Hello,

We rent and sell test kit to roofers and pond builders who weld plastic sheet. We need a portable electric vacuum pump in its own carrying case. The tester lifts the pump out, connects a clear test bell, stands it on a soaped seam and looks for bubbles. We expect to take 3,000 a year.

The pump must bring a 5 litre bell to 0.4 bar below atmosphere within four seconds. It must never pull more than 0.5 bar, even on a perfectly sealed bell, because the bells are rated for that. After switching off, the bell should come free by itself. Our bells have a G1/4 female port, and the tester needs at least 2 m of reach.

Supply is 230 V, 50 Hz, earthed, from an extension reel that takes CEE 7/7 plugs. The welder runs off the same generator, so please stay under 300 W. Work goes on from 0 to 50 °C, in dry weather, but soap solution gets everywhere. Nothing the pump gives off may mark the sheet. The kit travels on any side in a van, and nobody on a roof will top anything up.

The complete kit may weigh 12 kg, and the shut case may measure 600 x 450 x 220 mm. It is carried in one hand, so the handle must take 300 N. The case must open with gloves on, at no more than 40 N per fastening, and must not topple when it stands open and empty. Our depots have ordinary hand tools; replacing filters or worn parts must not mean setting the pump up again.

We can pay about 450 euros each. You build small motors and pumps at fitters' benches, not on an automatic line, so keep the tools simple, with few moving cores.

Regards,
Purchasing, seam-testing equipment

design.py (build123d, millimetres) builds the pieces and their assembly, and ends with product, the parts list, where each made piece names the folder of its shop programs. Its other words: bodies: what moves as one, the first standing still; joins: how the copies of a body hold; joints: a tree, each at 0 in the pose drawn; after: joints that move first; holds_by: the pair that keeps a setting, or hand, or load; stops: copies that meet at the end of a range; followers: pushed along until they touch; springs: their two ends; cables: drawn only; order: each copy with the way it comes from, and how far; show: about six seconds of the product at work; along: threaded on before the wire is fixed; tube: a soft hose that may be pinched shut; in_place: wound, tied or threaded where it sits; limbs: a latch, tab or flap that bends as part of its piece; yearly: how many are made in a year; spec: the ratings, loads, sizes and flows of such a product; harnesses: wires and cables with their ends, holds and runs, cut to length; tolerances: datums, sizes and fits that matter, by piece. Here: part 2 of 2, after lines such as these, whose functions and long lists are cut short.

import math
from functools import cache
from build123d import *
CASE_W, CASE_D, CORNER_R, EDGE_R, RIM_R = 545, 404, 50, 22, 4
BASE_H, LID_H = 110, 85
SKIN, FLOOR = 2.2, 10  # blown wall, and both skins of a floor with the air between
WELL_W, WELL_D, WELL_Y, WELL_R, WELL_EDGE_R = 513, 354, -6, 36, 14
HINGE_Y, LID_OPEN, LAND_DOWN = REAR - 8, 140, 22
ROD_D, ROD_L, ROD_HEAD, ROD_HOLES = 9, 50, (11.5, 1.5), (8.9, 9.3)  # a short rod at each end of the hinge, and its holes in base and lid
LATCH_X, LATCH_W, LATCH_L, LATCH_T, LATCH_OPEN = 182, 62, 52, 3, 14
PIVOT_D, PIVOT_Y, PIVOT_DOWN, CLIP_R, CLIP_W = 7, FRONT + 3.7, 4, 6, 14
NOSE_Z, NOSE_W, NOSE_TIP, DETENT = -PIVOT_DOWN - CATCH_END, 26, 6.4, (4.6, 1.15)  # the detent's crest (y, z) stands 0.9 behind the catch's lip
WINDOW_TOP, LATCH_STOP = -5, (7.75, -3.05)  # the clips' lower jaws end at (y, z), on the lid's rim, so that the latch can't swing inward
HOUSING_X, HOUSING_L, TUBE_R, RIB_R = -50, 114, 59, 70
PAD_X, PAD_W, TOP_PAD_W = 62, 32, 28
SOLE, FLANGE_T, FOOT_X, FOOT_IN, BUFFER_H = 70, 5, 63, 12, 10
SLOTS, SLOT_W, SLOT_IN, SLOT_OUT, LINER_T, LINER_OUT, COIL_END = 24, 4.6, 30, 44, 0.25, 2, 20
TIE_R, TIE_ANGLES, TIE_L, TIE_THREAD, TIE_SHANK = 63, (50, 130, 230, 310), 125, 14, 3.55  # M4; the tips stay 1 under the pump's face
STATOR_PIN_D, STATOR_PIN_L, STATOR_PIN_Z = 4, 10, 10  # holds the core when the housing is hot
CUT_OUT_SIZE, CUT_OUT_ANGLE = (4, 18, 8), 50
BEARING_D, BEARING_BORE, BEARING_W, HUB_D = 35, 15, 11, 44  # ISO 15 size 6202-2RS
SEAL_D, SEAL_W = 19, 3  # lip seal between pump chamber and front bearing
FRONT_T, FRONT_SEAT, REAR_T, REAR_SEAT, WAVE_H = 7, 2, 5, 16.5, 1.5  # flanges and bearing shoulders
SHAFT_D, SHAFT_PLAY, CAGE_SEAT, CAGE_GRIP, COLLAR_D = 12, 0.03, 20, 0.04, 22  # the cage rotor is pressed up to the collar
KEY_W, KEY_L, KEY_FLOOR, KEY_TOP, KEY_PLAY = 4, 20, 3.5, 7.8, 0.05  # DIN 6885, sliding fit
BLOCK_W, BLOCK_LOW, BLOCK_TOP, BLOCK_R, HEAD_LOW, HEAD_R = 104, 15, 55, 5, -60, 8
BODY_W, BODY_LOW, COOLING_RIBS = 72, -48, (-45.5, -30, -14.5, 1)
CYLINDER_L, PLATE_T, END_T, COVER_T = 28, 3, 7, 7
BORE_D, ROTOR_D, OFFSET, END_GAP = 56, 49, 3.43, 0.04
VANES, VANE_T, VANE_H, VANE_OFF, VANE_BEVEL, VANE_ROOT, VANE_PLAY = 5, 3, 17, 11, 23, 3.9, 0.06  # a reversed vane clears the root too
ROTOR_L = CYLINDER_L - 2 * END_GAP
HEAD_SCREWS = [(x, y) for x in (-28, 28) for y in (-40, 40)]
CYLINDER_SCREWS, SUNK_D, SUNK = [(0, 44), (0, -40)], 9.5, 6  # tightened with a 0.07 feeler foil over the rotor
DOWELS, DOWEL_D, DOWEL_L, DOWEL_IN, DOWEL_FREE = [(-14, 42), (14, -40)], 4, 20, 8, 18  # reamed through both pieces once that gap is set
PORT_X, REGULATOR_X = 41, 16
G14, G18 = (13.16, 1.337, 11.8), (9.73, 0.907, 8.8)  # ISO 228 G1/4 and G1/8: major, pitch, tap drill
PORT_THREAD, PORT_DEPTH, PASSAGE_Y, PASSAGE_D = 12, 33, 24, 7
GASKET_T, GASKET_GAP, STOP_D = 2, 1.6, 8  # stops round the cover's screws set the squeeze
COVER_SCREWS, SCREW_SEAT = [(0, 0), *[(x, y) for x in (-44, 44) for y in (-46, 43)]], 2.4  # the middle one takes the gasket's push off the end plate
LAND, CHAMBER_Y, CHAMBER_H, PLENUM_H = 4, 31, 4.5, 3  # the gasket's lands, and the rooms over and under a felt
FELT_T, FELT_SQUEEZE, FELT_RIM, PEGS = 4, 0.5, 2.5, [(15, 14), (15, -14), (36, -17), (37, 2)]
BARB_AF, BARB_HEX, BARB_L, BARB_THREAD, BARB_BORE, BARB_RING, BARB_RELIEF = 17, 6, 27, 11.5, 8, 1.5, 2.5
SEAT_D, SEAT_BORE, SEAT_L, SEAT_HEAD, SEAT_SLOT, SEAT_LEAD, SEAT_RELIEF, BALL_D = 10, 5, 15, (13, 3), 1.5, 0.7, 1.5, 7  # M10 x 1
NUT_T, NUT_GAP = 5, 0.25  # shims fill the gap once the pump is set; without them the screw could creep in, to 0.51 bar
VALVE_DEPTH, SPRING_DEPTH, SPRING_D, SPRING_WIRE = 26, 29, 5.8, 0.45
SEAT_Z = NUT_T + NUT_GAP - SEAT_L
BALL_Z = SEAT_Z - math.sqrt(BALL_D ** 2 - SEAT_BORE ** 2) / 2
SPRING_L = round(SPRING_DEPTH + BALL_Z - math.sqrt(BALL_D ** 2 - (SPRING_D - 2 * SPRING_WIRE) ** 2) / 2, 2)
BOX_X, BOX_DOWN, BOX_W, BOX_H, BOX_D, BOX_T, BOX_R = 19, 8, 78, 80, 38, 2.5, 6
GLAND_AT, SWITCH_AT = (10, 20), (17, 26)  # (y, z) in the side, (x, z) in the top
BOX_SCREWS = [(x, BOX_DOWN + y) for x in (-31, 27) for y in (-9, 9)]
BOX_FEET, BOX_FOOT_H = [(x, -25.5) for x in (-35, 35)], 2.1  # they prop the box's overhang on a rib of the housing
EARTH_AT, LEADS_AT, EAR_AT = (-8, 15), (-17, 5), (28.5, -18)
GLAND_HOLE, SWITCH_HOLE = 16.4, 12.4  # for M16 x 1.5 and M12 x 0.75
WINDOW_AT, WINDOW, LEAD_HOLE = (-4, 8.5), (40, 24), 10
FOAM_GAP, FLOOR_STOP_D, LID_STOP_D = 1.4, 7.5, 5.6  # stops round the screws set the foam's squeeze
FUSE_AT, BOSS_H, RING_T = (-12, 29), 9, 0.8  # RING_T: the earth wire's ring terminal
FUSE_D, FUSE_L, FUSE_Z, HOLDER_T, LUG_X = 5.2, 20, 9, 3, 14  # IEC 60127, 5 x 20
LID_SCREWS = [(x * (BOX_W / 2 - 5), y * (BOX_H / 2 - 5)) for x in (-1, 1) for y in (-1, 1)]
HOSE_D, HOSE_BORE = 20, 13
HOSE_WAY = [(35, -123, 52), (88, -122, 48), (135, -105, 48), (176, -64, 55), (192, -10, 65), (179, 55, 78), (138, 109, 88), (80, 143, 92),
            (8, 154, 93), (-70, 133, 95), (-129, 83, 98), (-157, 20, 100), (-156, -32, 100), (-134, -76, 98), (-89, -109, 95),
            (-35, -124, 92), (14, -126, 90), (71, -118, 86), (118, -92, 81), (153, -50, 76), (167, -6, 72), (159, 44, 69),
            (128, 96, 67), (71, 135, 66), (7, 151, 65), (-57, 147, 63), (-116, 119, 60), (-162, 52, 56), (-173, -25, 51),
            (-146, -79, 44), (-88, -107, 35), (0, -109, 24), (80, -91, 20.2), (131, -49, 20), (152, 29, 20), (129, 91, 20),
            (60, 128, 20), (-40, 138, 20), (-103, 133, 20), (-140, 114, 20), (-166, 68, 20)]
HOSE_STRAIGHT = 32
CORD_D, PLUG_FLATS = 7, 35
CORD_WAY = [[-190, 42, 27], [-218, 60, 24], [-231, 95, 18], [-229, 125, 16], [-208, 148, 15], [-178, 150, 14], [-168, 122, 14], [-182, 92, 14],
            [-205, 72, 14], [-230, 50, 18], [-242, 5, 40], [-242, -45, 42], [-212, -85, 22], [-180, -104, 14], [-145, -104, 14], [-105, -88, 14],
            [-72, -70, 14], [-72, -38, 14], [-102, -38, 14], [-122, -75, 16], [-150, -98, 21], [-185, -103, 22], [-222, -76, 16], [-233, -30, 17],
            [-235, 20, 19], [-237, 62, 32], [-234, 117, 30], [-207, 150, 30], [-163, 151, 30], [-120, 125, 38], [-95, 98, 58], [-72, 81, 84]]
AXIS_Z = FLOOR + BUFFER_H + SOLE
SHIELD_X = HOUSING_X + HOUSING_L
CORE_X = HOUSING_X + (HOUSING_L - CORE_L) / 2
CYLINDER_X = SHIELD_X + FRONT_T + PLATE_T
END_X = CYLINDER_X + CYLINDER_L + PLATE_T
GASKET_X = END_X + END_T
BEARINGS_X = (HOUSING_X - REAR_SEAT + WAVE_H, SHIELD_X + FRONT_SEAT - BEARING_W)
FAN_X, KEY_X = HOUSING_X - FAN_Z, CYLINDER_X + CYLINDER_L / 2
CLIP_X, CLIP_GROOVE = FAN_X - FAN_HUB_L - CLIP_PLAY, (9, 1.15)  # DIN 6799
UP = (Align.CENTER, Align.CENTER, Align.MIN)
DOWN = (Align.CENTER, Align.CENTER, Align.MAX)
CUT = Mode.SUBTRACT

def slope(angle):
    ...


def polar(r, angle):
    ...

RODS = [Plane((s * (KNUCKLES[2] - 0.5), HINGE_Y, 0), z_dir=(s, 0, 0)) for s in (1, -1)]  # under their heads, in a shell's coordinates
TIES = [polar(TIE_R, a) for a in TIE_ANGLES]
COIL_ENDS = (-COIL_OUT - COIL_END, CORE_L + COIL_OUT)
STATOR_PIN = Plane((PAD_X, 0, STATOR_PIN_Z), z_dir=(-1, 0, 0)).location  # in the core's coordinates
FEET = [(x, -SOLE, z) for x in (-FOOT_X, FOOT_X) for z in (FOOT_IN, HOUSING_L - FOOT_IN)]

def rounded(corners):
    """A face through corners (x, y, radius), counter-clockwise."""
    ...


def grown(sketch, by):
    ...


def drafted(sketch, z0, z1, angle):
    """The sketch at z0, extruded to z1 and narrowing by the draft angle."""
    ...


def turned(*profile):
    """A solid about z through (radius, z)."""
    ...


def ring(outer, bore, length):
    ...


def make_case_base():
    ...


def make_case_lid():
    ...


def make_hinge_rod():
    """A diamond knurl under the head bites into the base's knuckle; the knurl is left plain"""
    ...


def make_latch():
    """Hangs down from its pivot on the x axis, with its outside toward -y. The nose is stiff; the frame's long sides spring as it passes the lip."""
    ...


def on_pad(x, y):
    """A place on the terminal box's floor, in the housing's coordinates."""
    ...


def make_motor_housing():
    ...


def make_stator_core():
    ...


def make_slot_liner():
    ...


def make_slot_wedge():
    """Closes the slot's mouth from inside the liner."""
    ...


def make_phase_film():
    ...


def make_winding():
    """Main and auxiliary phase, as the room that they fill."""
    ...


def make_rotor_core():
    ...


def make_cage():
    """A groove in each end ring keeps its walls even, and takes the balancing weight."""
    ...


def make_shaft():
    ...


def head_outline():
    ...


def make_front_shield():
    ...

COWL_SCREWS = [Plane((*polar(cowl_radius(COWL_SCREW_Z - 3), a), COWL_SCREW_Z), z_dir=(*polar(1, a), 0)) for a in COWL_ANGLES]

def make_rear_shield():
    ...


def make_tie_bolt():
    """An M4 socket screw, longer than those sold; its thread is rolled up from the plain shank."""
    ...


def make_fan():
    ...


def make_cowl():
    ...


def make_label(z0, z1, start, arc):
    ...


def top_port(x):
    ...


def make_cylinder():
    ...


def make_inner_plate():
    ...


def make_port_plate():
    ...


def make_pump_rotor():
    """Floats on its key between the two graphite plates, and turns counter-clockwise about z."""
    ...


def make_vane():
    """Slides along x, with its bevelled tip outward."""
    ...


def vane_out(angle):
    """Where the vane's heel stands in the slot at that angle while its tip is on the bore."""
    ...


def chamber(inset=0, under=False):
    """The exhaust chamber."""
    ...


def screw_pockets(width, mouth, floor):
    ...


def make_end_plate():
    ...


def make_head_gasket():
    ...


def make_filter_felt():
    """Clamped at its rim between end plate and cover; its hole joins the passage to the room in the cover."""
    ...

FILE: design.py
def make_head_cover():
    """Comes off on its own screws for a change of felts, and leaves the pump clamped."""
    ledge = FELT_T - FELT_SQUEEZE - GASKET_GAP
    with BuildPart() as room:
        add([drafted(chamber(), 0, ledge, 6), drafted(chamber(FELT_RIM), ledge, CHAMBER_H, 6)])
        fillet(room.edges().group_by(Axis.Z)[-1], 0.8)
        with Locations(*[(*at, ledge) for at in (*PEGS, (PORT_X - 5, PASSAGE_Y - 5))]):  # pegs press the felt
            Cone(1.9, 2.2, CHAMBER_H - ledge, align=UP, mode=CUT)
    with BuildPart() as p:
        add(drafted(head_outline(), 0, COVER_T, 2))
        fillet(p.edges().group_by(Axis.Z)[-1], 2)
        add([room.part, room.part.mirror(Plane.YZ), screw_pockets(BODY_W, 0, CHAMBER_H)], mode=CUT)
        with Locations(*COVER_SCREWS):
            Cone(STOP_D / 2 - 0.15, STOP_D / 2, GASKET_GAP, align=DOWN)
            add(turned((0, -GASKET_GAP), (2.5, -GASKET_GAP), (2.3, 0), (2.55, SCREW_SEAT), (4.5, SCREW_SEAT), (4.9, COVER_T), (0, COVER_T)), mode=CUT)
    return p.part


def barb_tail():
    """(radius, z) from the tip down to the hexagon: four barbs."""
    tip, r = BARB_HEX + BARB_L, HOSE_BORE / 2
    points = [(r - 0.5, tip)]
    for z in (tip - 6 * n for n in range(1, 5)):
        points += [(r + 0.4, z + 1.6), (r + 0.4, z + 1.2), (r - 0.3, z)]
    return points + [(r - 0.3, BARB_HEX)]


def make_hose_barb():
    """The collar under the hexagon centres and keeps the sealing ring."""
    r, flat = G14[0] / 2, BARB_AF / 2
    with BuildPart() as p:
        add(turned((BARB_BORE / 2, BARB_HEX + BARB_L), *barb_tail(), (flat, BARB_HEX), (flat + 1.5, BARB_HEX - 0.9), (flat + 1.5, 0),
                   (r, 0), (r, -BARB_RING), (r - 1, -BARB_RING), (r - 1, -BARB_RING - BARB_RELIEF), (r, -BARB_RING - BARB_RELIEF),
                   (r, 1 - BARB_THREAD), (r - 1, -BARB_THREAD), (BARB_BORE / 2, -BARB_THREAD)))
        with BuildSketch():
            RegularPolygon(flat, 6, major_radius=False)
        extrude(amount=2 * BARB_L, both=True, mode=Mode.INTERSECT)
    return p.part


def make_regulator_screw():
    """Hollow; the ball seats on the lower edge of its bore."""
    r, bore, head, top, relief = SEAT_D / 2, SEAT_BORE / 2, SEAT_HEAD[0] / 2, SEAT_L + SEAT_HEAD[1], SEAT_L - SEAT_RELIEF
    with BuildPart() as p:
        add(turned((bore, 0), (r - SEAT_LEAD, 0), (r, SEAT_LEAD), (r, relief), (r - SEAT_LEAD, relief), (r - SEAT_LEAD, SEAT_L), (head, SEAT_L), (head, top), (bore, top)))
        with Locations((0, 0, top)):
            Box(2 * head, SEAT_SLOT, SEAT_SLOT, align=DOWN, mode=CUT)
    return p.part


def make_regulator_spring():
    return ring(SPRING_D, SPRING_D - 2 * SPRING_WIRE, SPRING_L)


# ---------------------------------------------------------------- terminal box

GLAND = Pos(BOX_W / 2 - (BOX_D - GLAND_AT[1]) * slope(1), *GLAND_AT) * Rot(0, 91, 0)
SWITCH = Pos(SWITCH_AT[0], BOX_H / 2 - (BOX_D - SWITCH_AT[1]) * slope(1), SWITCH_AT[1]) * Rot(-91, 0, 0)


def box_mouth():
    x, y, boss = BOX_W / 2 - BOX_T, BOX_H / 2 - BOX_T, 7.5
    quarter = [(x, y - boss, 1.5), (x - boss, y - boss, 5), (x - boss, y, 1.5)]
    half = quarter + [(-u, v, r) for u, v, r in reversed(quarter)]
    return rounded(half + [(-u, -v, r) for u, v, r in half])


def box_floor_holes(d):
    with BuildSketch() as s:
        with Locations(WINDOW_AT):
            RectangleRounded(*WINDOW, 3)
        with Locations(*BOX_SCREWS):
            Circle(d / 2)
    return s.sketch


def make_terminal_box():
    with BuildSketch() as rim:
        RectangleRounded(BOX_W, BOX_H, BOX_R)
    with BuildPart() as p:
        add(drafted(rim.sketch, BOX_D, 0, 1))
        add(drafted(box_mouth(), BOX_D, BOX_T, 1), mode=CUT)
        with Locations(*BOX_SCREWS):
            Cone(FLOOR_STOP_D / 2 - 0.05, FLOOR_STOP_D / 2, FOAM_GAP, align=DOWN)
        with Locations(*BOX_FEET):
            Cone(2.4, 2.5, BOX_FOOT_H, align=DOWN)
        extrude(box_floor_holes(4.5), BOX_T, both=True, mode=CUT)
        with Locations((*EAR_AT, BOX_T), (*FUSE_AT, BOX_T)):
            Cone(3.3, 3.1, BOSS_H, align=UP)
            Cone(1.1, 1.2, BOSS_H, align=UP, mode=CUT)
        with Locations(*LID_SCREWS):
            Cone(2.8, 2.5, BOX_D - 12, align=UP, mode=CUT)
            with Locations((0, 0, BOX_D + FOAM_GAP)):
                Cone(LID_STOP_D / 2, LID_STOP_D / 2 - 0.05, FOAM_GAP, align=DOWN)
                Cone(1.1, 1.22, 11, align=DOWN, mode=CUT)
        for at, turn, d in ((GLAND, (0, 90, 0), GLAND_HOLE), (SWITCH, (90, 0, 0), SWITCH_HOLE)):
            with Locations(at.position):
                Cylinder(d / 2, 3 * BOX_T, rotation=turn, mode=CUT)
    return p.part


def make_box_lid():
    with BuildPart() as p:
        with BuildSketch():
            RectangleRounded(BOX_W, BOX_H, BOX_R)
        extrude(amount=3, taper=2)
        fillet(p.edges().group_by(Axis.Z)[-1], 1)
        with Locations(*LID_SCREWS):
            Hole(1.7)
    return p.part


def make_lid_gasket():
    """Runs inside the four screws."""
    with BuildPart() as p:
        with BuildSketch():
            add(grown(box_mouth(), 2.2))
            add(grown(box_mouth(), -0.9), mode=CUT)
        extrude(amount=GASKET_T)
    return p.part


def make_box_gasket():
    with BuildPart() as p:
        with BuildSketch():
            with Locations((0, BOX_DOWN)):
                RectangleRounded(BOX_W - 2, PAD_W, 3)
            add(box_floor_holes(FLOOR_STOP_D), mode=CUT)
        extrude(amount=GASKET_T)
    return p.part


# ---------------------------------------------------------------- bought parts

def make_cap_screw(d, length, head_d):
    with BuildPart() as p:
        Cylinder(d / 2, length, align=DOWN)
        Cylinder(head_d / 2, d, align=UP)
        with BuildSketch(Plane.XY.offset(d)):
            RegularPolygon((d - 1) / 2, 6, major_radius=False)
        extrude(amount=-0.55 * d, mode=CUT)
    return p.part


def make_pan_screw(d, length, head_d, head_h):
    with BuildPart() as p:
        Cylinder(d / 2, length, align=DOWN)
        Cylinder(head_d / 2, head_h, align=UP)
        fillet(p.edges().sort_by(Axis.Z)[-1], head_h / 2)
        with BuildSketch(Plane.XY.offset(head_h)):
            Rectangle(d, d / 5)
            Rectangle(d / 5, d)
        extrude(amount=-head_h / 2, mode=CUT)
    return p.part


def make_nut(d, flats, height):
    with BuildPart() as p:
        with BuildSketch():
            RegularPolygon(flats / 2, 6, major_radius=False)
            Circle(d / 2, mode=CUT)
        extrude(amount=height)
    return p.part


def make_lock_nut(d, flats, hexagon, height):
    with BuildPart() as p:
        add([make_nut(d, flats, hexagon), ring(0.9 * flats, d, height)])
    return p.part


def make_pin(d, length):
    with BuildPart() as p:
        Cylinder(d / 2, length, align=UP)
        chamfer(p.edges().filter_by(GeomType.CIRCLE), d / 10)
    return p.part


def make_key():
    with BuildPart() as p:
        with BuildSketch(Plane.ZX):
            SlotOverall(KEY_L, KEY_W)
        extrude(amount=KEY_W)
    return p.part


def make_fan_clip():
    with BuildPart() as p:
        add(ring(18.5, CLIP_GROOVE[0], 1.1))
        with Locations((7, 0)):
            Box(14, 7.6, 4, mode=CUT)
    return p.part


def make_shaft_seal():
    """Its lip faces the bearing, so that the outside air presses it onto the shaft."""
    r, lip = (SEAL_D + 0.1) / 2, (SHAFT_D - SHAFT_PLAY) / 2
    return turned((r, 0), (r, SEAL_W), (lip + 0.8, SEAL_W), (lip, 1), (lip, 0.4), (lip + 0.6, 0.4), (lip + 1.4, SEAL_W - 1), (r - 1.2, SEAL_W - 1), (r - 1.2, 0))


def make_rubber_foot():
    return turned((0, -BUFFER_H), (10, -BUFFER_H), (10, 0), (3, 0), (3, 15), (0, 15))


def make_silencer():
    with BuildPart() as p:
        add(make_nut(6, 14, 6))
        add(turned((3, -6), (G18[0] / 2, -6), (G18[0] / 2, 6), (6, 6), (5, 19), (4, 20), (0, 20), (0, 18), (3, 18)))
    return p.part


def make_gland():
    with BuildPart() as p:
        add(make_nut(10, 19, 3.5))
        add(turned((CORD_D / 2, -8), (8, -8), (8, 0), (7.6, 3.5), (7.6, 5.5), (10.6, 5.5), (10.6, 19), (7.6, 25), (CORD_D / 2, 25)))
    return p.part


def make_lead_bush():
    r = (LEAD_HOLE + 0.1) / 2
    return turned((3.5, -9.5), (r, -9.5), (6.2, -8), (r, -8), (r, 0), (6.2, 0), (6.2, 1.5), (3.5, 1.5))


def make_fuse():
    return Pos(-FUSE_L / 2, 0, FUSE_Z) * Rot(0, 90, 0) * make_pin(FUSE_D, FUSE_L)


def make_fuse_holder():
    with BuildPart() as p:
        Box(24, 9, HOLDER_T, align=UP)
        Hole(1.6)
        with Locations((FUSE_L / 2 - 2, 0, HOLDER_T)):
            Box(5, 6.4, FUSE_Z - HOLDER_T + 1.5, align=UP)
        with Locations((LUG_X - 2, 0, HOLDER_T)):
            Box(5, 3, 0.5, align=UP)
        mirror(about=Plane.YZ)
        add(make_fuse(), mode=CUT)
    return p.part


def make_switch():
    with BuildPart() as p:
        add(turned((0, -14), (6, -14), (6, 0), (7.5, 0), (7, 1.5), (4.1, 1.5), (4.1, -5), (0, -5)))
        with Locations((0, 0, -14)):
            Box(6, 10, 6, align=DOWN)
    return p.part


def make_switch_button():
    return turned((0, -3), (4, -3), (4, 3), (3.5, 3.5), (0, 3.5))


TABS = {"phase tab": (-6, -1, 12.5), "twin tab": (3, -1, 12.5), "neutral tab": (10, -1, 12.5)}  # the capacitor's


def make_capacitor():
    """In the terminal box's coordinates."""
    with BuildPart() as p:
        with Locations((0, -20.5, BOX_T)):
            Box(47, 32, 20, align=UP)
        with Locations((*EAR_AT, BOX_T + BOSS_H)):
            Box(10, 9, 2, align=UP)
            Hole(1.7)
        with Locations(*TABS.values()):
            Box(0.8, 7, 4.8)
        with Locations((6.5, -4.3, 12.5)):  # the twin tabs are one strip
            Box(7, 0.8, 4.8)
    return p.part


def make_plug():
    """CEE 7/7: pins of 4.8 at 19. The cord leaves at z = 0."""
    with BuildPart() as p:
        add(turned((0, 0), (4.5, 0), (6, 22), (14, 37), (18.5, 46), (18.5, 70), (0, 70)))
        Box(40, PLUG_FLATS, 70, align=UP, mode=Mode.INTERSECT)
        with Locations((-9.5, 0, 70), (9.5, 0, 70)):
            Cylinder(2.4, 19, align=UP)
    return p.part


def make_hose():
    """From its first bend at the origin."""
    way = [Vector(at) - Vector(HOSE_WAY[0]) for at in HOSE_WAY]
    with BuildPart() as p:
        with BuildLine() as path:
            Line((-HOSE_STRAIGHT, 0, 0), way[0])
            Spline(*way, tangents=((1, 0, 0), (-0.3, -1, 0)), tangent_scalars=(1, 1))
        with BuildSketch(Plane.YZ.offset(-HOSE_STRAIGHT)):
            Circle(HOSE_D / 2)
            Circle(HOSE_BORE / 2, mode=CUT)
        sweep(path=path.wire(), clean=False)
    return p.part


# ---------------------------------------------------------------- places

def along(x, flipped=False):
    """On the shaft at x; flipped, z points toward the cowl."""
    return Plane((x, WELL_Y, AXIS_Z), x_dir=(0, 1, 0), z_dir=(1, 0, 0)).location * Rot(0, 180 * flipped, 0)


def point(place, *at):
    return [round(v, 3) for v in (place * Pos(*at)).position]


def way(place, *direction):
    return [round(v, 5) for v in (place * Pos(*direction)).position - place.position]


def copies(name, count):
    return [f"{name}-{n + 1}" for n in range(count)]


def put(names, way_in, travel):
    return {"put": [names] if isinstance(names, str) else names, "from": way_in, "travel": travel}


HINGE = (0, HINGE_Y, BASE_H)
LID = Pos(HINGE) * Rot(-LID_OPEN, 0, 0) * Pos(0, -HINGE_Y, 0) * Rot(0, 180, 0)
LATCHES = [LID * Pos(x, PIVOT_Y, -PIVOT_DOWN) * Rot(0, 180, 0) * Rot(-LATCH_OPEN, 0, 0) for x in (LATCH_X, -LATCH_X)]
MOTOR, BACK, CORE, HEAD, ROTOR = along(HOUSING_X), along(HOUSING_X, True), along(CORE_X), along(KEY_X), along(CYLINDER_X + END_GAP)
LEADS_Y, LEADS_Z = on_pad(*LEADS_AT)[1:]
CUT_OUT = MOTOR * Rot(0, 0, CUT_OUT_ANGLE) * Pos(SLOT_OUT + CUT_OUT_SIZE[0] / 2, 0, LEADS_Z)
STUDS = [Pos(*point(MOTOR, *at)) for at in FEET]
VANE_ANGLES = [360 * n / VANES for n in range(VANES)]
VANE_PLACES = [ROTOR * Rot(0, 0, a) * Pos(vane_out(a), VANE_OFF) for a in VANE_ANGLES]
INLET, EXHAUST, REGULATOR = (HEAD * top_port(x) for x in (-PORT_X, PORT_X, REGULATOR_X))
BOX = Plane((BOX_X, WELL_Y + PAD_X + FOAM_GAP, AXIS_Z - BOX_DOWN), x_dir=(-1, 0, 0), z_dir=(0, 1, 0)).location
PAD, FUSE = BOX * Pos(0, 0, -FOAM_GAP), BOX * Pos(*FUSE_AT, BOX_T + BOSS_H)
PLUG = Plane((-152, 43, FLOOR + PLUG_FLATS / 2), x_dir=(*polar(1, 112), 0), z_dir=(*polar(1, 22), 0)).location
COUPLING = Pos(HOSE_WAY[0]) * Plane.YZ.offset(-HOSE_STRAIGHT).location

if __name__ == "__main__":
    latch, liner, vane, felt, barb = make_latch(), make_slot_liner(), make_vane(), make_filter_felt(), make_hose_barb()
    wedge, pan_screw, long_pan_screw = make_slot_wedge(), make_pan_screw(4, 8, 8, 3.1), make_pan_screw(4, 10, 8, 3.1)
    assembly = Compound(children=[
        Pos(0, 0, BASE_H) * make_case_base(),  # Case base-1
        LID * make_case_lid(),  # Case lid-1
        *[at * latch for at in LATCHES],  # Latch
        *[Pos(0, 0, BASE_H) * at.location * make_hinge_rod() for at in RODS],  # Hinge rod
        MOTOR * make_motor_housing(),  # Motor housing-1
        CORE * make_stator_core(),  # Stator core-1
        *[CORE * at * liner for at in PolarLocations(0, SLOTS)],  # Slot liner
        *[CORE * at * wedge for at in PolarLocations(0, SLOTS)],  # Slot wedge
        CORE * make_winding(),  # Winding-1
        *[CORE * Pos(0, 0, z) * make_phase_film() for z in COIL_ENDS],  # Phase film
        CUT_OUT * Box(*CUT_OUT_SIZE),  # Thermal cut-out-1
        CORE * STATOR_PIN * ring(STATOR_PIN_D, 2.4, STATOR_PIN_L),  # Stator pin-1
        CORE * make_rotor_core(),  # Rotor core-1
        CORE * make_cage(),  # Cage-1
        along(0) * make_shaft(),  # Shaft-1
        *[along(x) * ring(21.4, BEARING_BORE, BEARING_W) for x in BEARINGS_X],  # Bearing inner ring
        *[along(x) * ring(BEARING_D, 21.8, BEARING_W) for x in BEARINGS_X],  # Bearing outer ring
        along(HOUSING_X - REAR_SEAT) * ring(34.5, 28, WAVE_H),  # Wave washer-1
        along(SHIELD_X) * make_front_shield(),  # Front shield-1
        BACK * make_rear_shield(),  # Rear shield-1
        *[BACK * Pos(*at, REAR_T) * make_tie_bolt() for at in TIES],  # Tie bolt, thread lock
        along(SHIELD_X + FRONT_T - SEAL_W) * make_shaft_seal(),  # Shaft seal-1
        along(FAN_X, True) * make_fan(),  # Fan-1
        along(CLIP_X, True) * make_fan_clip(),  # Fan clip-1
        BACK * make_cowl(),  # Cowl-1
        *[BACK * at.location * pan_screw for at in COWL_SCREWS],  # Cowl screw, thread lock
        BACK * make_label(5, 44, 31, 52),  # Rating plate-1
        BACK * make_label(2, 34, 97, 30),  # Motor plate-1
        *[at * make_rubber_foot() for at in STUDS],  # Rubber foot
        *[at * Pos(0, 0, FLANGE_T) * ring(12, 6.4, 1.6) for at in STUDS],  # Foot washer
        *[at * Pos(0, 0, FLANGE_T + 1.6) * make_lock_nut(6, 10, 5.2, 7) for at in STUDS],  # Foot nut
        *[along(SHIELD_X + FRONT_T - DOWEL_IN) * Pos(*at) * make_pin(DOWEL_D, DOWEL_L) for at in DOWELS],  # Dowel
        along(SHIELD_X + FRONT_T) * make_inner_plate(),  # Inner plate-1
        HEAD * Pos(0, KEY_FLOOR) * make_key(),  # Key-1
        ROTOR * make_pump_rotor(),  # Pump rotor-1
        *[at * vane for at in VANE_PLACES],  # Vane
        HEAD * make_cylinder(),  # Cylinder-1
        *[HEAD * Pos(*at, CYLINDER_L / 2 - SUNK) * make_cap_screw(5, 35, 8.5) for at in CYLINDER_SCREWS],  # Cylinder screw, thread lock
        along(CYLINDER_X + CYLINDER_L) * make_port_plate(),  # Port plate-1
        along(END_X) * make_end_plate(),  # End plate-1
        *[along(GASKET_X) * Pos(*at) * make_cap_screw(5, 50, 8.5) for at in HEAD_SCREWS],  # Head screw, thread lock
        along(GASKET_X) * make_head_gasket(),  # Head gasket-1
        *[along(GASKET_X + FELT_T / 2, inlet) * felt for inlet in (True, False)],  # Filter felt
        along(GASKET_X + GASKET_GAP) * make_head_cover(),  # Head cover-1
        *[along(GASKET_X + GASKET_GAP + SCREW_SEAT) * Pos(*at) * long_pan_screw for at in COVER_SCREWS],  # Cover screw
        *[at * ring(BARB_AF, 13.1, BARB_RING) for at in (INLET, COUPLING * Pos(0, 0, -BARB_HEX - BARB_RING))],  # Sealing ring
        INLET * Pos(0, 0, BARB_RING) * barb,  # Hose barb-1
        EXHAUST * make_silencer(),  # Silencer-1
        REGULATOR * Pos(0, 0, -SPRING_DEPTH) * make_regulator_spring(),  # Regulator spring-1
        REGULATOR * Pos(0, 0, BALL_Z) * Sphere(BALL_D / 2),  # Regulator ball-1
        REGULATOR * Pos(0, 0, SEAT_Z) * make_regulator_screw(),  # Regulator screw-1
        REGULATOR * make_nut(SEAT_D, 16, NUT_T),  # Regulator locknut-1
        REGULATOR * Pos(0, 0, NUT_T) * ring(16, SEAT_D + 0.1, NUT_GAP),  # Regulator shim-1
        PAD * make_box_gasket(),  # Box gasket-1
        BOX * make_terminal_box(),  # Terminal box-1
        *[BOX * Pos(*at, BOX_T) * long_pan_screw for at in BOX_SCREWS],  # Box screw, thread lock
        PAD * Pos(*LEADS_AT) * make_lead_bush(),  # Lead bush-1
        PAD * Pos(*EARTH_AT, RING_T) * ring(8, 4.3, 0.5),  # Earth lock washer-1
        PAD * Pos(*EARTH_AT, RING_T + 0.5) * pan_screw,  # Earth screw-1
        BOX * make_capacitor(),  # Capacitor-1
        FUSE * make_fuse_holder(),  # Fuse holder-1
        FUSE * make_fuse(),  # Fuse-1
        *[at * make_pan_screw(2.9, 9.5, 5.5, 2.4) for at in (BOX * Pos(*EAR_AT, BOX_T + BOSS_H + 2), FUSE * Pos(0, 0, HOLDER_T))],  # Boss screw
        BOX * GLAND * make_gland(),  # Gland-1
        BOX * GLAND * Pos(0, 0, -BOX_T - 5) * make_nut(16, 20, 5),  # Gland nut-1
        BOX * SWITCH * make_switch(),  # Switch-1
        BOX * SWITCH * make_switch_button(),  # Switch button-1
        BOX * SWITCH * Pos(0, 0, -BOX_T - 2.5) * make_nut(12, 14, 2.5),  # Switch nut-1
        BOX * Pos(0, 0, BOX_D) * make_lid_gasket(),  # Lid gasket-1
        BOX * Pos(0, 0, BOX_D + FOAM_GAP) * make_box_lid(),  # Box lid-1
        *[BOX * Pos(*at, BOX_D + FOAM_GAP + 3) * make_pan_screw(2.9, 13, 5.5, 2.4) for at in LID_SCREWS],  # Lid screw
        PLUG * make_plug(),  # Mains plug-1
        Pos(HOSE_WAY[0]) * make_hose(),  # Hose-1
        COUPLING * Pos(0, 0, -BARB_HEX) * barb,  # Hose barb-2
        COUPLING * Pos(0, 0, 8) * ring(HOSE_D + 1.2, HOSE_D, 7),  # Hose clip-1
    ])

X, Y, Z, NX, NY, NZ = [1, 0, 0], [0, 1, 0], [0, 0, 1], [-1, 0, 0], [0, -1, 0], [0, 0, -1]
GREEN, SWITCH_NAME = "#1e9a50 plastic", "latching push switch 12 mm with panel seal, 250 V 3 A, screw terminals"
ENDED_LAST = {"fitted_in_place": True, "after": "Switch nut-1"}  # terminals go on after the cord and the motor leads are threaded into the box


def thread(male, d, pitch, start, end):
    return {"male": male, "d": d, "pitch": pitch, "from": start, "to": end}


def made(name, material, finish, **more):
    return {name: {"folder": name.lower().replace(" ", "_"), "material": material, "finish": finish, **more}}


def ferrule(y):
    return {"on": "Switch-1", "by": "ferrule", "at": point(BOX * SWITCH, -3, y, -17), "out": X, **ENDED_LAST}


def lug(side, out):
    return {"on": "Fuse holder-1", "by": "solder", "at": point(FUSE, side * LUG_X, 0, HOLDER_T + 0.5), "out": out, **ENDED_LAST}


def cut_out_lead(side):
    return {"on": "Thermal cut-out-1", "by": "lead", "at": point(CUT_OUT, 0, side * CUT_OUT_SIZE[1] / 2, 0), "out": way(CUT_OUT, 0, side, 0)}


def flag(tab):
    return {"on": "Capacitor-1", "by": "flag", "at": point(BOX * Pos(0, 0, 2.4), *TABS[tab]), "out": Y, **ENDED_LAST}


def link(name, after, start, end, *run):
    """One wire of the live path."""
    return {"name": name, "after": after, "ends": {"start": start, "end": end}, "runs": [["start", *run, "end"]],
            "wires": [[f"L, {name.lower()}", "start.1", "end.1", "0.5 mm2 brown silicone", 1.1]]}


product = {
    "name": "Portable vacuum pump in case",
    "yearly": 3000,
    "pieces": {
        **made("Case base", "HDPE", GREEN),
        **made("Case lid", "HDPE", GREEN),
        **made("Hinge rod", "stainless steel 304", "stainless steel"),
        **made("Latch", "acetal (POM)", "black plastic"),
        **made("Motor housing", "aluminium 6063-T6", "aluminium"),
        **made("Stator core", "electrical steel M400-50A", "steel"),
        **made("Slot liner", "polyester film", "white plastic"),
        **made("Slot wedge", "polyester film", "white plastic"),
        **made("Phase film", "polyester film", "white plastic"),
        **made("Winding", "copper winding", "copper"),
        **made("Rotor core", "electrical steel M400-50A", "steel"),
        **made("Cage", "aluminium A380", "aluminium"),
        **made("Shaft", "stainless steel 420", "stainless steel"),  # rust would seize the floating rotor
        **made("Front shield", "aluminium A380", "black paint"),
        **made("Rear shield", "aluminium A380", "aluminium"),
        **made("Tie bolt, thread lock", "cold-heading steel C10C", "zinc steel", folder="tie_bolt",
               threads=[thread(True, 4, 0.7, [0, 0, -TIE_L], [0, 0, TIE_THREAD - TIE_L])]),
        **made("Fan", "PA6-GF30", "black plastic"),
        **made("Cowl", "PA6-GF30", "black plastic"),
        **made("Inner plate", "graphite", "#232323 plastic"),
        **made("Port plate", "graphite", "#232323 plastic"),
        **made("Vane", "graphite", "#3a3a3a plastic"),
        **made("Pump rotor", "steel C45", "nickel"),
        **made("Cylinder", "cast iron", "nickel", threads=[
            thread(False, d, pitch, [x, BLOCK_TOP, 0], [x, BLOCK_TOP - PORT_THREAD, 0])
            for x, d, pitch in ((-PORT_X, *G14[:2]), (PORT_X, *G18[:2]), (REGULATOR_X, SEAT_D, 1))]),
        **made("End plate", "aluminium A380", "black paint"),
        **made("Head gasket", "rubber NBR", "black rubber"),  # 50 Shore A
        **made("Filter felt", "felt", "white felt"),
        **made("Head cover", "aluminium A380", "black paint"),
        **made("Hose barb", "brass C360", "nickel", threads=[thread(True, *G14[:2], [0, 0, -BARB_RING - BARB_RELIEF], [0, 0, -BARB_THREAD])]),
        **made("Regulator screw", "brass C360", "blackened brass", threads=[thread(True, SEAT_D, 1, [0, 0, 0], [0, 0, SEAT_L - SEAT_RELIEF])]),
        **made("Regulator spring", "stainless steel 304", "stainless steel"),
        **made("Terminal box", "PA6-GF30 V0", "black plastic"),
        **made("Box lid", "PA6-GF30 V0", "black plastic"),
        **made("Box gasket", "foam", "black rubber"),  # closed-cell EPDM
        **made("Lid gasket", "foam", "black rubber"),
        "Stator pin": {"bought": f"slotted spring pin ISO 8752 {STATOR_PIN_D} x {STATOR_PIN_L}", "material": "spring steel", "grams": 0.6},
        "Thermal cut-out": {"bought": "self-holding bimetal motor protector 130 C, 250 V 5 A, sleeved, a lead at each end", "material": "polyester film",
                            "finish": "white plastic", "grams": 3},
        "Bearing inner ring": {"bought": "BEARING 6202"},  # 2RS: sealed, and greased for life
        "Bearing outer ring": {"bought": "BEARING 6202"},
        "Wave washer": {"bought": "bearing preload wave washer 34.5 x 28 x 0.4, 3 high when free", "material": "spring steel", "grams": 1},
        "Shaft seal": {"bought": f"radial lip seal {SHAFT_D} x {SEAL_D} x {SEAL_W}, greased", "material": "rubber FKM", "finish": "black rubber", "grams": 1},
        "Fan clip": {"bought": "DIN6799 9"},
        "Cowl screw, thread lock": {"bought": "ISO7045 M4x8"},
        "Rating plate": {"bought": "self-adhesive aluminium rating plate 64 x 39", "material": "aluminium", "finish": "white paint", "grams": 2},
        "Motor plate": {"bought": "self-adhesive aluminium rating plate 37 x 32", "material": "aluminium", "finish": "aluminium", "grams": 1},
        "Rubber foot": {"bought": "rubber buffer 20 x 10 with stud M6 x 15", "material": "rubber NR", "finish": "black rubber", "grams": 11,
                        "threads": [thread(True, 6, 1, [0, 0, 0], [0, 0, 15])]},
        "Foot washer": {"bought": "ISO7089 M6"},
        "Foot nut": {"bought": "ISO7040 M6"},
        "Dowel": {"bought": f"ISO2338 {DOWEL_D}x{DOWEL_L}"},
        "Key": {"bought": "parallel key DIN 6885 A 4 x 4 x 20, A4", "material": "stainless steel 316", "grams": 2.4},
        "Cylinder screw, thread lock": {"bought": "ISO4762 M5x35"},
        "Head screw, thread lock": {"bought": "ISO4762 M5x50"},
        "Cover screw": {"bought": "ISO7045 M4x10"},
        "Sealing ring": {"bought": "captive sealing ring for G1/4, 17 x 13.1 x 1.5", "material": "PA6", "finish": "light grey plastic", "grams": 0.2},
        "Silencer": {"bought": "porous sintered bronze silencer G1/8", "material": "sintered bronze", "finish": "brass", "grams": 12,
                     "threads": [thread(True, *G18[:2], [0, 0, 0], [0, 0, -6])]},
        "Regulator ball": {"bought": f"BALL {BALL_D}", "material": "stainless steel 420"},
        "Regulator locknut": {"bought": "ISO4035 M10x1", "finish": "blackened steel"},
        "Regulator shim": {"bought": f"shim ring 10 x 16 x {NUT_GAP}", "material": "spring steel", "grams": 0.2},  # picked for each pump
        "Box screw, thread lock": {"bought": "ISO7045 M4x10"},
        "Lead bush": {"bought": "rubber grommet for a 10 hole in a wall of 8, bore 7", "material": "rubber EPDM", "finish": "black rubber", "grams": 0.5},
        "Earth lock washer": {"bought": "serrated lock washer DIN 6798 A 4.3", "material": "stainless spring steel 301", "grams": 0.1},
        "Earth screw": {"bought": "ISO7045 M4x8"},
        "Capacitor": {"bought": "motor run capacitor 6 uF 450 V, box type with ear and 4.8 tabs", "material": "PBT", "finish": "black plastic", "grams": 40},
        "Fuse holder": {"bought": "chassis fuse holder 5 x 20, 250 V 6.3 A, solder lugs", "material": "PBT", "finish": "black plastic", "grams": 2},
        "Fuse": {"bought": "fuse 5 x 20, T 2 A 250 V", "material": "glass", "finish": "clear", "grams": 1},
        "Boss screw": {"bought": "TAPPING 2.9x9.5"},
        "Gland": {"bought": "GLAND M16", "finish": "light grey plastic"},
        "Gland nut": {"bought": "gland locknut M16 x 1.5", "material": "PA6", "finish": "light grey plastic", "grams": 1,
                      "threads": [thread(False, 16, 1.5, [0, 0, 0], [0, 0, 5])]},
        "Switch": {"bought": SWITCH_NAME, "material": "PA6", "finish": "black plastic", "grams": 6, "threads": [thread(True, 12, 0.75, [0, 0, 0], [0, 0, -14])]},
        "Switch button": {"bought": SWITCH_NAME, "material": "PA6", "finish": "black plastic", "grams": 0.5},
        "Switch nut": {"bought": "panel nut M12 x 0.75", "material": "PA6", "finish": "black plastic", "grams": 0.3,
                       "threads": [thread(False, 12, 0.75, [0, 0, 0], [0, 0, 2.5])]},
        "Lid screw": {"bought": "TAPPING 2.9x13"},
        "Mains plug": {"bought": "earthed mains plug CEE 7/7, 250 V 16 A, moulded on", "material": "PVC", "finish": "black plastic", "grams": 45},
        "Hose": {"bought": "reinforced vacuum hose 13 x 20, 2.65 m", "material": "TPE",
                 "finish": "#a4acb6 plastic", "grams": 560, "tube": HOSE_D},
        "Hose clip": {"bought": "stepless hose clip 21 x 7", "material": "stainless steel 304", "grams": 2},
    },
    "bodies": {
        "case": [],
        "lid": ["Case lid-1"],
        **{f"latch {n}": [f"Latch-{n}"] for n in (1, 2)},
        "rotor": ["Shaft-1", "Rotor core-1", "Cage-1", *copies("Bearing inner ring", 2), "Fan-1", "Fan clip-1", "Key-1",
                  "Pump rotor-1"],  # the pump rotor floats along the key by its end gaps
        **{f"vane {n + 1}": [f"Vane-{n + 1}"] for n in range(VANES)},
        "screw": ["Regulator screw-1", "Regulator shim-1", "Regulator locknut-1"],
        "ball": ["Regulator ball-1"],
        "button": ["Switch button-1"],
    },
    "joins": [
        *[[rod, "Case base-1", "press"] for rod in copies("Hinge rod", 2)],
        *[[latch, "Case lid-1", "snap"] for latch in copies("Latch", 2)],
        ["Stator core-1", "Motor housing-1", "press"],  # the housing is heated and shrunk on
        *[["Stator pin-1", piece, "press"] for piece in ("Motor housing-1", "Stator core-1")],
        ["Thermal cut-out-1", "Winding-1", "glue"],  # laced on and varnished
        *[[liner, other, "glue"] for liner in copies("Slot liner", SLOTS) for other in ("Stator core-1", "Winding-1")],  # varnished in
        *[[film, "Winding-1", "glue"] for film in (*copies("Slot wedge", SLOTS), *copies("Phase film", 2))],
        ["Cage-1", "Rotor core-1", "overmould"],
        *[[piece, "Shaft-1", "press"] for piece in ("Rotor core-1", "Fan-1", *copies("Bearing inner ring", 2))],
        ["Shaft seal-1", "Front shield-1", "press"],
        *[[dowel, "Front shield-1", "press"] for dowel in copies("Dowel", 2)],  # the cylinder slides on them
        *[[f"Sealing ring-{n}", f"Hose barb-{n}", "press"] for n in (1, 2)],
        *[[plate, "Cowl-1", "glue"] for plate in ("Rating plate-1", "Motor plate-1")],
        *[[piece, "Case base-1", "rests"] for piece in (*copies("Rubber foot", 4), "Hose-1", "Mains plug-1")],
        ["Lead bush-1", "Motor housing-1", "snap"],
        ["Fuse-1", "Fuse holder-1", "snap"],
        ["Hose barb-2", "Hose-1", "press"],
        ["Hose clip-1", "Hose-1", "clamp"],
    ],
    "joints": [
        {"name": "lid", "type": "hinge", "on": "case", "moves": "lid", "at": HINGE, "axis": X, "range": [0, LID_OPEN]},
        *[{"name": f"latch {n}", "type": "hinge", "on": "lid", "moves": f"latch {n}", "at": at.position, "axis": X, "range": [LATCH_OPEN - 179, LATCH_OPEN],
           "after": {"lid": LID_OPEN}, "holds_by": [f"Latch-{n}", "Case lid-1"]} for n, at in enumerate(LATCHES, 1)],
        {"name": "rotor", "type": "hinge", "on": "case", "moves": "rotor", "at": CORE.position, "axis": X},
        *[{"name": f"vane {n}", "type": "slide", "on": "rotor", "moves": f"vane {n}", "at": point(at, VANE_H / 2, 0, ROTOR_L / 2), "axis": way(at, *X),
           "range": [VANE_ROOT - vane_out(a), VANE_ROOT + 9.6 - vane_out(a)], "holds_by": "load"}
          for n, (at, a) in enumerate(zip(VANE_PLACES, VANE_ANGLES), 1)],
        {"name": "setting", "type": "screw", "on": "case", "moves": "screw", "at": REGULATOR.position, "axis": Z, "pitch": 1, "range": [0, 1400],
         "holds_by": ["Regulator locknut-1", "Cylinder-1"]},  # lifts at 0.42 to 0 bar; for service it screws right out
        {"name": "regulator", "type": "slide", "on": "screw", "moves": "ball", "at": point(REGULATOR, 0, 0, BALL_Z), "axis": NZ, "range": [0, 1.5], "holds_by": "load"},
        {"name": "switch", "type": "slide", "on": "case", "moves": "button", "at": (BOX * SWITCH).position, "axis": way(BOX * SWITCH, *NZ), "range": [0, 2],
         "holds_by": ["Switch button-1", "Switch-1"]},
    ],
    "limbs": [{"name": f"nose {n}", "of": f"Latch-{n}", "box": [[-LATCH_W, -CLIP_R - 1, -LATCH_L - 1], [LATCH_W, NOSE_TIP + 1, (WINDOW_TOP + NOSE_Z) / 2]],
               "at": point(at, 0, LATCH_T / 2 - CLIP_R, (WINDOW_TOP + NOSE_Z) / 2), "axis": NX, "range": [0, 12]}
              for n, at in enumerate(LATCHES, 1)],
    "stops": [
        *[{"joint": "lid", "at": at, "between": ["Case lid-1", "Case base-1"]} for at in (0, LID_OPEN)],
        *[{"joint": f"latch {n}", "at": LATCH_OPEN, "between": [f"Latch-{n}", "Case lid-1"]} for n in (1, 2)],
        {"joint": "setting", "at": 0, "between": ["Regulator locknut-1", "Cylinder-1"]},
        {"joint": "regulator", "at": 0, "between": ["Regulator ball-1", "Regulator screw-1"]},
    ],
    "followers": [
        *[{"joint": f"vane {n + 1}", "between": [f"Vane-{n + 1}", "Cylinder-1"], "toward": 1} for n in range(VANES)],  # thrown out by the spin, with no spring
        *[{"joint": f"nose {n}", "between": [f"Latch-{n}", "Case base-1"], "toward": -1} for n in (1, 2)],
    ],
    "springs": [{"copy": "Regulator spring-1", "from": ["case", point(REGULATOR, 0, 0, -SPRING_DEPTH)], "to": ["ball", point(REGULATOR, 0, 0, SPRING_L - SPRING_DEPTH)]}],
    "harnesses": [
        link("Fuse to switch", "Switch nut-1", lug(-1, Y), ferrule(-2.8), 53, point(BOX, -22, 24, 29), point(BOX, -10, 21, 32)),
        link("Switch to cut-out", "Lead bush-1", ferrule(2.8), cut_out_lead(-1), 98, point(BOX, -8, 21, 22), point(BOX, -17, 9, 10),
             point(MOTOR, 57, LEADS_Y + 2, LEADS_Z), point(MOTOR, 46, 10, LEADS_Z)),
        link("Cut-out to winding", "Thermal cut-out-1", cut_out_lead(1),  # the common end of both phases
             {"on": "Winding-1", "by": "solder", "at": point(MOTOR, *polar(SLOT_OUT, 100), LEADS_Z), "out": way(MOTOR, *polar(1, 35), 0)}, 33), {
        "name": "Motor leads", "after": "Lead bush-1",  # led out while the housing is still open; both reach 40 past the box's rim, for crimping
        "ends": {"motor": {"on": "Winding-1", "by": "lead", "at": point(MOTOR, SLOT_OUT, LEADS_Y, LEADS_Z), "out": Y, "row": X, "pitch": 1.9},
                 "phase tab": flag("phase tab"), "twin tab": flag("twin tab")},
        "holds": {"fork": {"at": point(BOX, *LEADS_AT, 10), "along": Y}},
        "runs": [["motor", 30, "fork"],
                 ["fork", 70, *[point(BOX, *at) for at in ((-24, 3, 20), (-29, -8, 27), (-22, -17, 31), (-11, -11, 34))], "phase tab"],
                 ["fork", 70, *[point(BOX, *at) for at in ((-15, -2, 24), (-11, -15, 27), (0, -19, 30), (3, -9, 35))], "twin tab"]],
        "wires": [["N", "twin tab.1", "motor.1", "0.5 mm2 blue silicone", 0.75], ["AUX", "phase tab.1", "motor.2", "0.5 mm2 red silicone", 0.65]],
    }, {
        "name": "Mains cord", "after": "Switch nut-1",
        "ends": {"plug": {"on": "Mains plug-1", "by": "mould", "at": point(PLUG, 0, 0, 0), "out": way(PLUG, *NZ)},
                 "jacket": {"by": "strip", "at": point(BOX * GLAND, 0, 0, -12), "along": way(BOX * GLAND, *NZ)},
                 "fuse in": lug(1, NZ), "neutral tab": flag("neutral tab"),
                 "earth": {"on": "Earth screw-1", "by": "ring M4", "at": point(PAD, *EARTH_AT), "out": NX, "row": Y, **ENDED_LAST, "after": "Earth screw-1"}},
        "holds": {"gland": {"by": "Gland-1", "at": point(BOX * GLAND, 0, 0, 8.5), "along": way(BOX * GLAND, *NZ)}},
        "runs": [["plug", 1385, *CORD_WAY, "gland", 20.5, "jacket"],
                 ["jacket", 39, point(BOX, 8, 12, 19), "fuse in"],
                 ["jacket", 59, point(BOX, 15, 9, 26), point(BOX, 10, 4, 33), "neutral tab"],
                 ["jacket", 85, *[point(BOX, *at) for at in ((8, 16, 16), (10, 28, 11), (22, 26, 7), (21, 17, 5))], "earth"]],
        "cables": [{"kind": "3x1.0 mains cord H05RN-F black", "d": CORD_D, "from": "plug", "to": "jacket",
                    "cores": [["L", "1", "1", "brown", 1.1], ["N", "2", "2", "blue", 1.1], ["PE", "3", "3", "green-yellow", 0]]}],
        "wires": [["L", "jacket.1", "fuse in.1", "1.0 mm2 brown", 1.1], ["N", "jacket.2", "neutral tab.1", "1.0 mm2 blue", 1.1],
                  ["PE", "jacket.3", "earth.1", "1.0 mm2 green-yellow"]],
    }],
    "order": [
        {"put": ["Case base-1"]},
        put("Case lid-1", [0, 1, 1], 60), put("Hinge rod-1", X, ROD_L + 10), put("Hinge rod-2", NX, ROD_L + 10),
        put(copies("Latch", 2), way(LATCHES[0], *NY), 30),

        {"group": "stator", "steps": [{"put": ["Stator core-1"]}, put(copies("Slot liner", SLOTS), X, 45), {"put": ["Winding-1"], "in_place": "wound"},
                                      {"put": copies("Slot wedge", SLOTS), "in_place": "threaded"},  # drawn in behind the coils, before their ends are formed
                                      put("Phase film-1", NX, 25), put("Phase film-2", X, 25), put("Thermal cut-out-1", way(CUT_OUT, *X), 20)]},
        {"group": "armature", "steps": [
            {"put": ["Rotor core-1"]}, put("Cage-1", X, 50),  # the cage is cast in place
            put("Shaft-1", X, 140), put(["Bearing inner ring-1", "Bearing outer ring-1"], NX, 60), put(["Bearing inner ring-2", "Bearing outer ring-2"], X, 60)]},
        *[{"group": f"barb {n}", "steps": [{"put": [f"Hose barb-{n}"]}, put(f"Sealing ring-{n}", way_in, 15)]} for n, way_in in ((1, NZ), (2, NX))],
        {"group": "regulator", "steps": [{"put": ["Regulator screw-1"]}, put("Regulator shim-1", NZ, 20), put("Regulator locknut-1", NZ, 20)]},
        {"group": "pump", "steps": [
            {"put": ["Motor housing-1"]}, put("@stator", X, 110), put("Stator pin-1", Y, 15), put("Lead bush-1", Y, 20),
            put("Front shield-1", X, 30), put("@armature", NX, 170),
            put("Wave washer-1", NX, 50), put("Rear shield-1", NX, 70), put(copies("Tie bolt, thread lock", 4), NX, TIE_L),
            put("Shaft seal-1", X, 40), put("Inner plate-1", X, 40), put("Key-1", Z, 10), put("Pump rotor-1", X, 35), put("Cylinder-1", X, 35),
            put(copies("Cylinder screw, thread lock", 2), X, 45), put(copies("Dowel", 2), X, 45),
            put(copies("Vane", VANES), X, 35), put("Port plate-1", X, 20), put("End plate-1", X, 20), put(copies("Head screw, thread lock", 4), X, 60),
            put("Head gasket-1", X, 20), put(copies("Filter felt", 2), X, 20), put("Head cover-1", X, 20), put(copies("Cover screw", 5), X, 20),
            put("@barb 1", Z, 20), put("Silencer-1", Z, 20), put("Regulator spring-1", Z, 35), put("Regulator ball-1", Z, 35), put("@regulator", Z, 20),
            put("Fan-1", NX, 35), put("Fan clip-1", Y, 70), put("Cowl-1", NX, 70),
            *[put(f"Cowl screw, thread lock-{n}", way(BACK * at.location, *Z), 15) for n, at in enumerate(COWL_SCREWS, 1)],
            put(["Rating plate-1", "Motor plate-1"], Z, 40),
            put(copies("Rubber foot", 4), NZ, 20), put(copies("Foot washer", 4), Z, 12), put(copies("Foot nut", 4), Z, 10),
            put("Box gasket-1", Y, 20), put("Terminal box-1", Y, 20), put(copies("Box screw, thread lock", 4), Y, 50),
            put(["Capacitor-1", "Fuse holder-1"], Y, 45),
            put(copies("Boss screw", 2), Y, 45), put("Fuse-1", Y, 30),
            put("Gland-1", way(BOX * GLAND, *Z), 12), {"put": ["Gland nut-1"], "path": [way(BOX * GLAND, 0, 0, -8), [0, 40, 0]]},
            put(["Switch-1", "Switch button-1"], way(BOX * SWITCH, *Z), 25), {"put": ["Switch nut-1"], "path": [way(BOX * SWITCH, 0, 0, -19), [0, 30, 0]]},
            put("Earth lock washer-1", Y, 50), put("Earth screw-1", Y, 50), put("Lid gasket-1", Y, 20), put("Box lid-1", Y, 20), put(copies("Lid screw", 4), Y, 20)]},
        put("Mains plug-1", Z, 120), put("@pump", Z, 120),  # the plug is moulded on the cord and goes in with the pump
        {"put": ["Hose-1"], "in_place": "wound"}, put("Hose clip-1", NX, 20), put("@barb 2", NX, 32),
    ],
    "show": [
        {"move": {"switch": 2}, "seconds": 0.4},
        {"move": {"rotor": 720, "regulator": 1}, "seconds": 2.5, "steady": True},
        {"move": {"switch": 0, "regulator": 0}, "seconds": 0.4},
        {"move": {"latch 1": -30, "latch 2": -30}, "seconds": 0.4},
        {"move": {"lid": LID_OPEN}, "seconds": 1.8},
        {"move": {"latch 1": LATCH_OPEN, "latch 2": LATCH_OPEN}, "seconds": 0.7},
    ],
    "tolerances": {"together": [["Cylinder", "Front shield"]]},
    "spec": {  # the mass includes the case's 2.8 kg
        "size": [CASE_W, None, None], "grams": 10900, "volts": 230, "watts": 250, "rpm": 2800, "celsius": [0, 50], "range_c": [0, 50], "mbar": 500,
        "vacuum": ["Cylinder-1", "Inner plate-1", "Port plate-1", "End plate-1", "Head cover-1", "Shaft seal-1", "Hose barb-1"],
        "mates": [["Cylinder-1", "G1/4", INLET.position, Z], ["Cylinder-1", "G1/8", EXHAUST.position, Z], ["Hose barb-2", "G1/4"]],
        "flows": [{"of": "air", "bar": 0.5, "in": point(INLET, 0, 0, BARB_L), "out": point(EXHAUST, 0, 0, 10), "bore": 5},
                  {"of": "air", "bar": 0.5, "in": point(REGULATOR, 0, 0, 2), "out": point(INLET, 0, 0, BARB_L), "open": {"regulator": 1.5}, "shut": {"regulator": 0}}],
        "loads": [{"joint": "rotor", "newton_metres": 0.5}],
    },
}
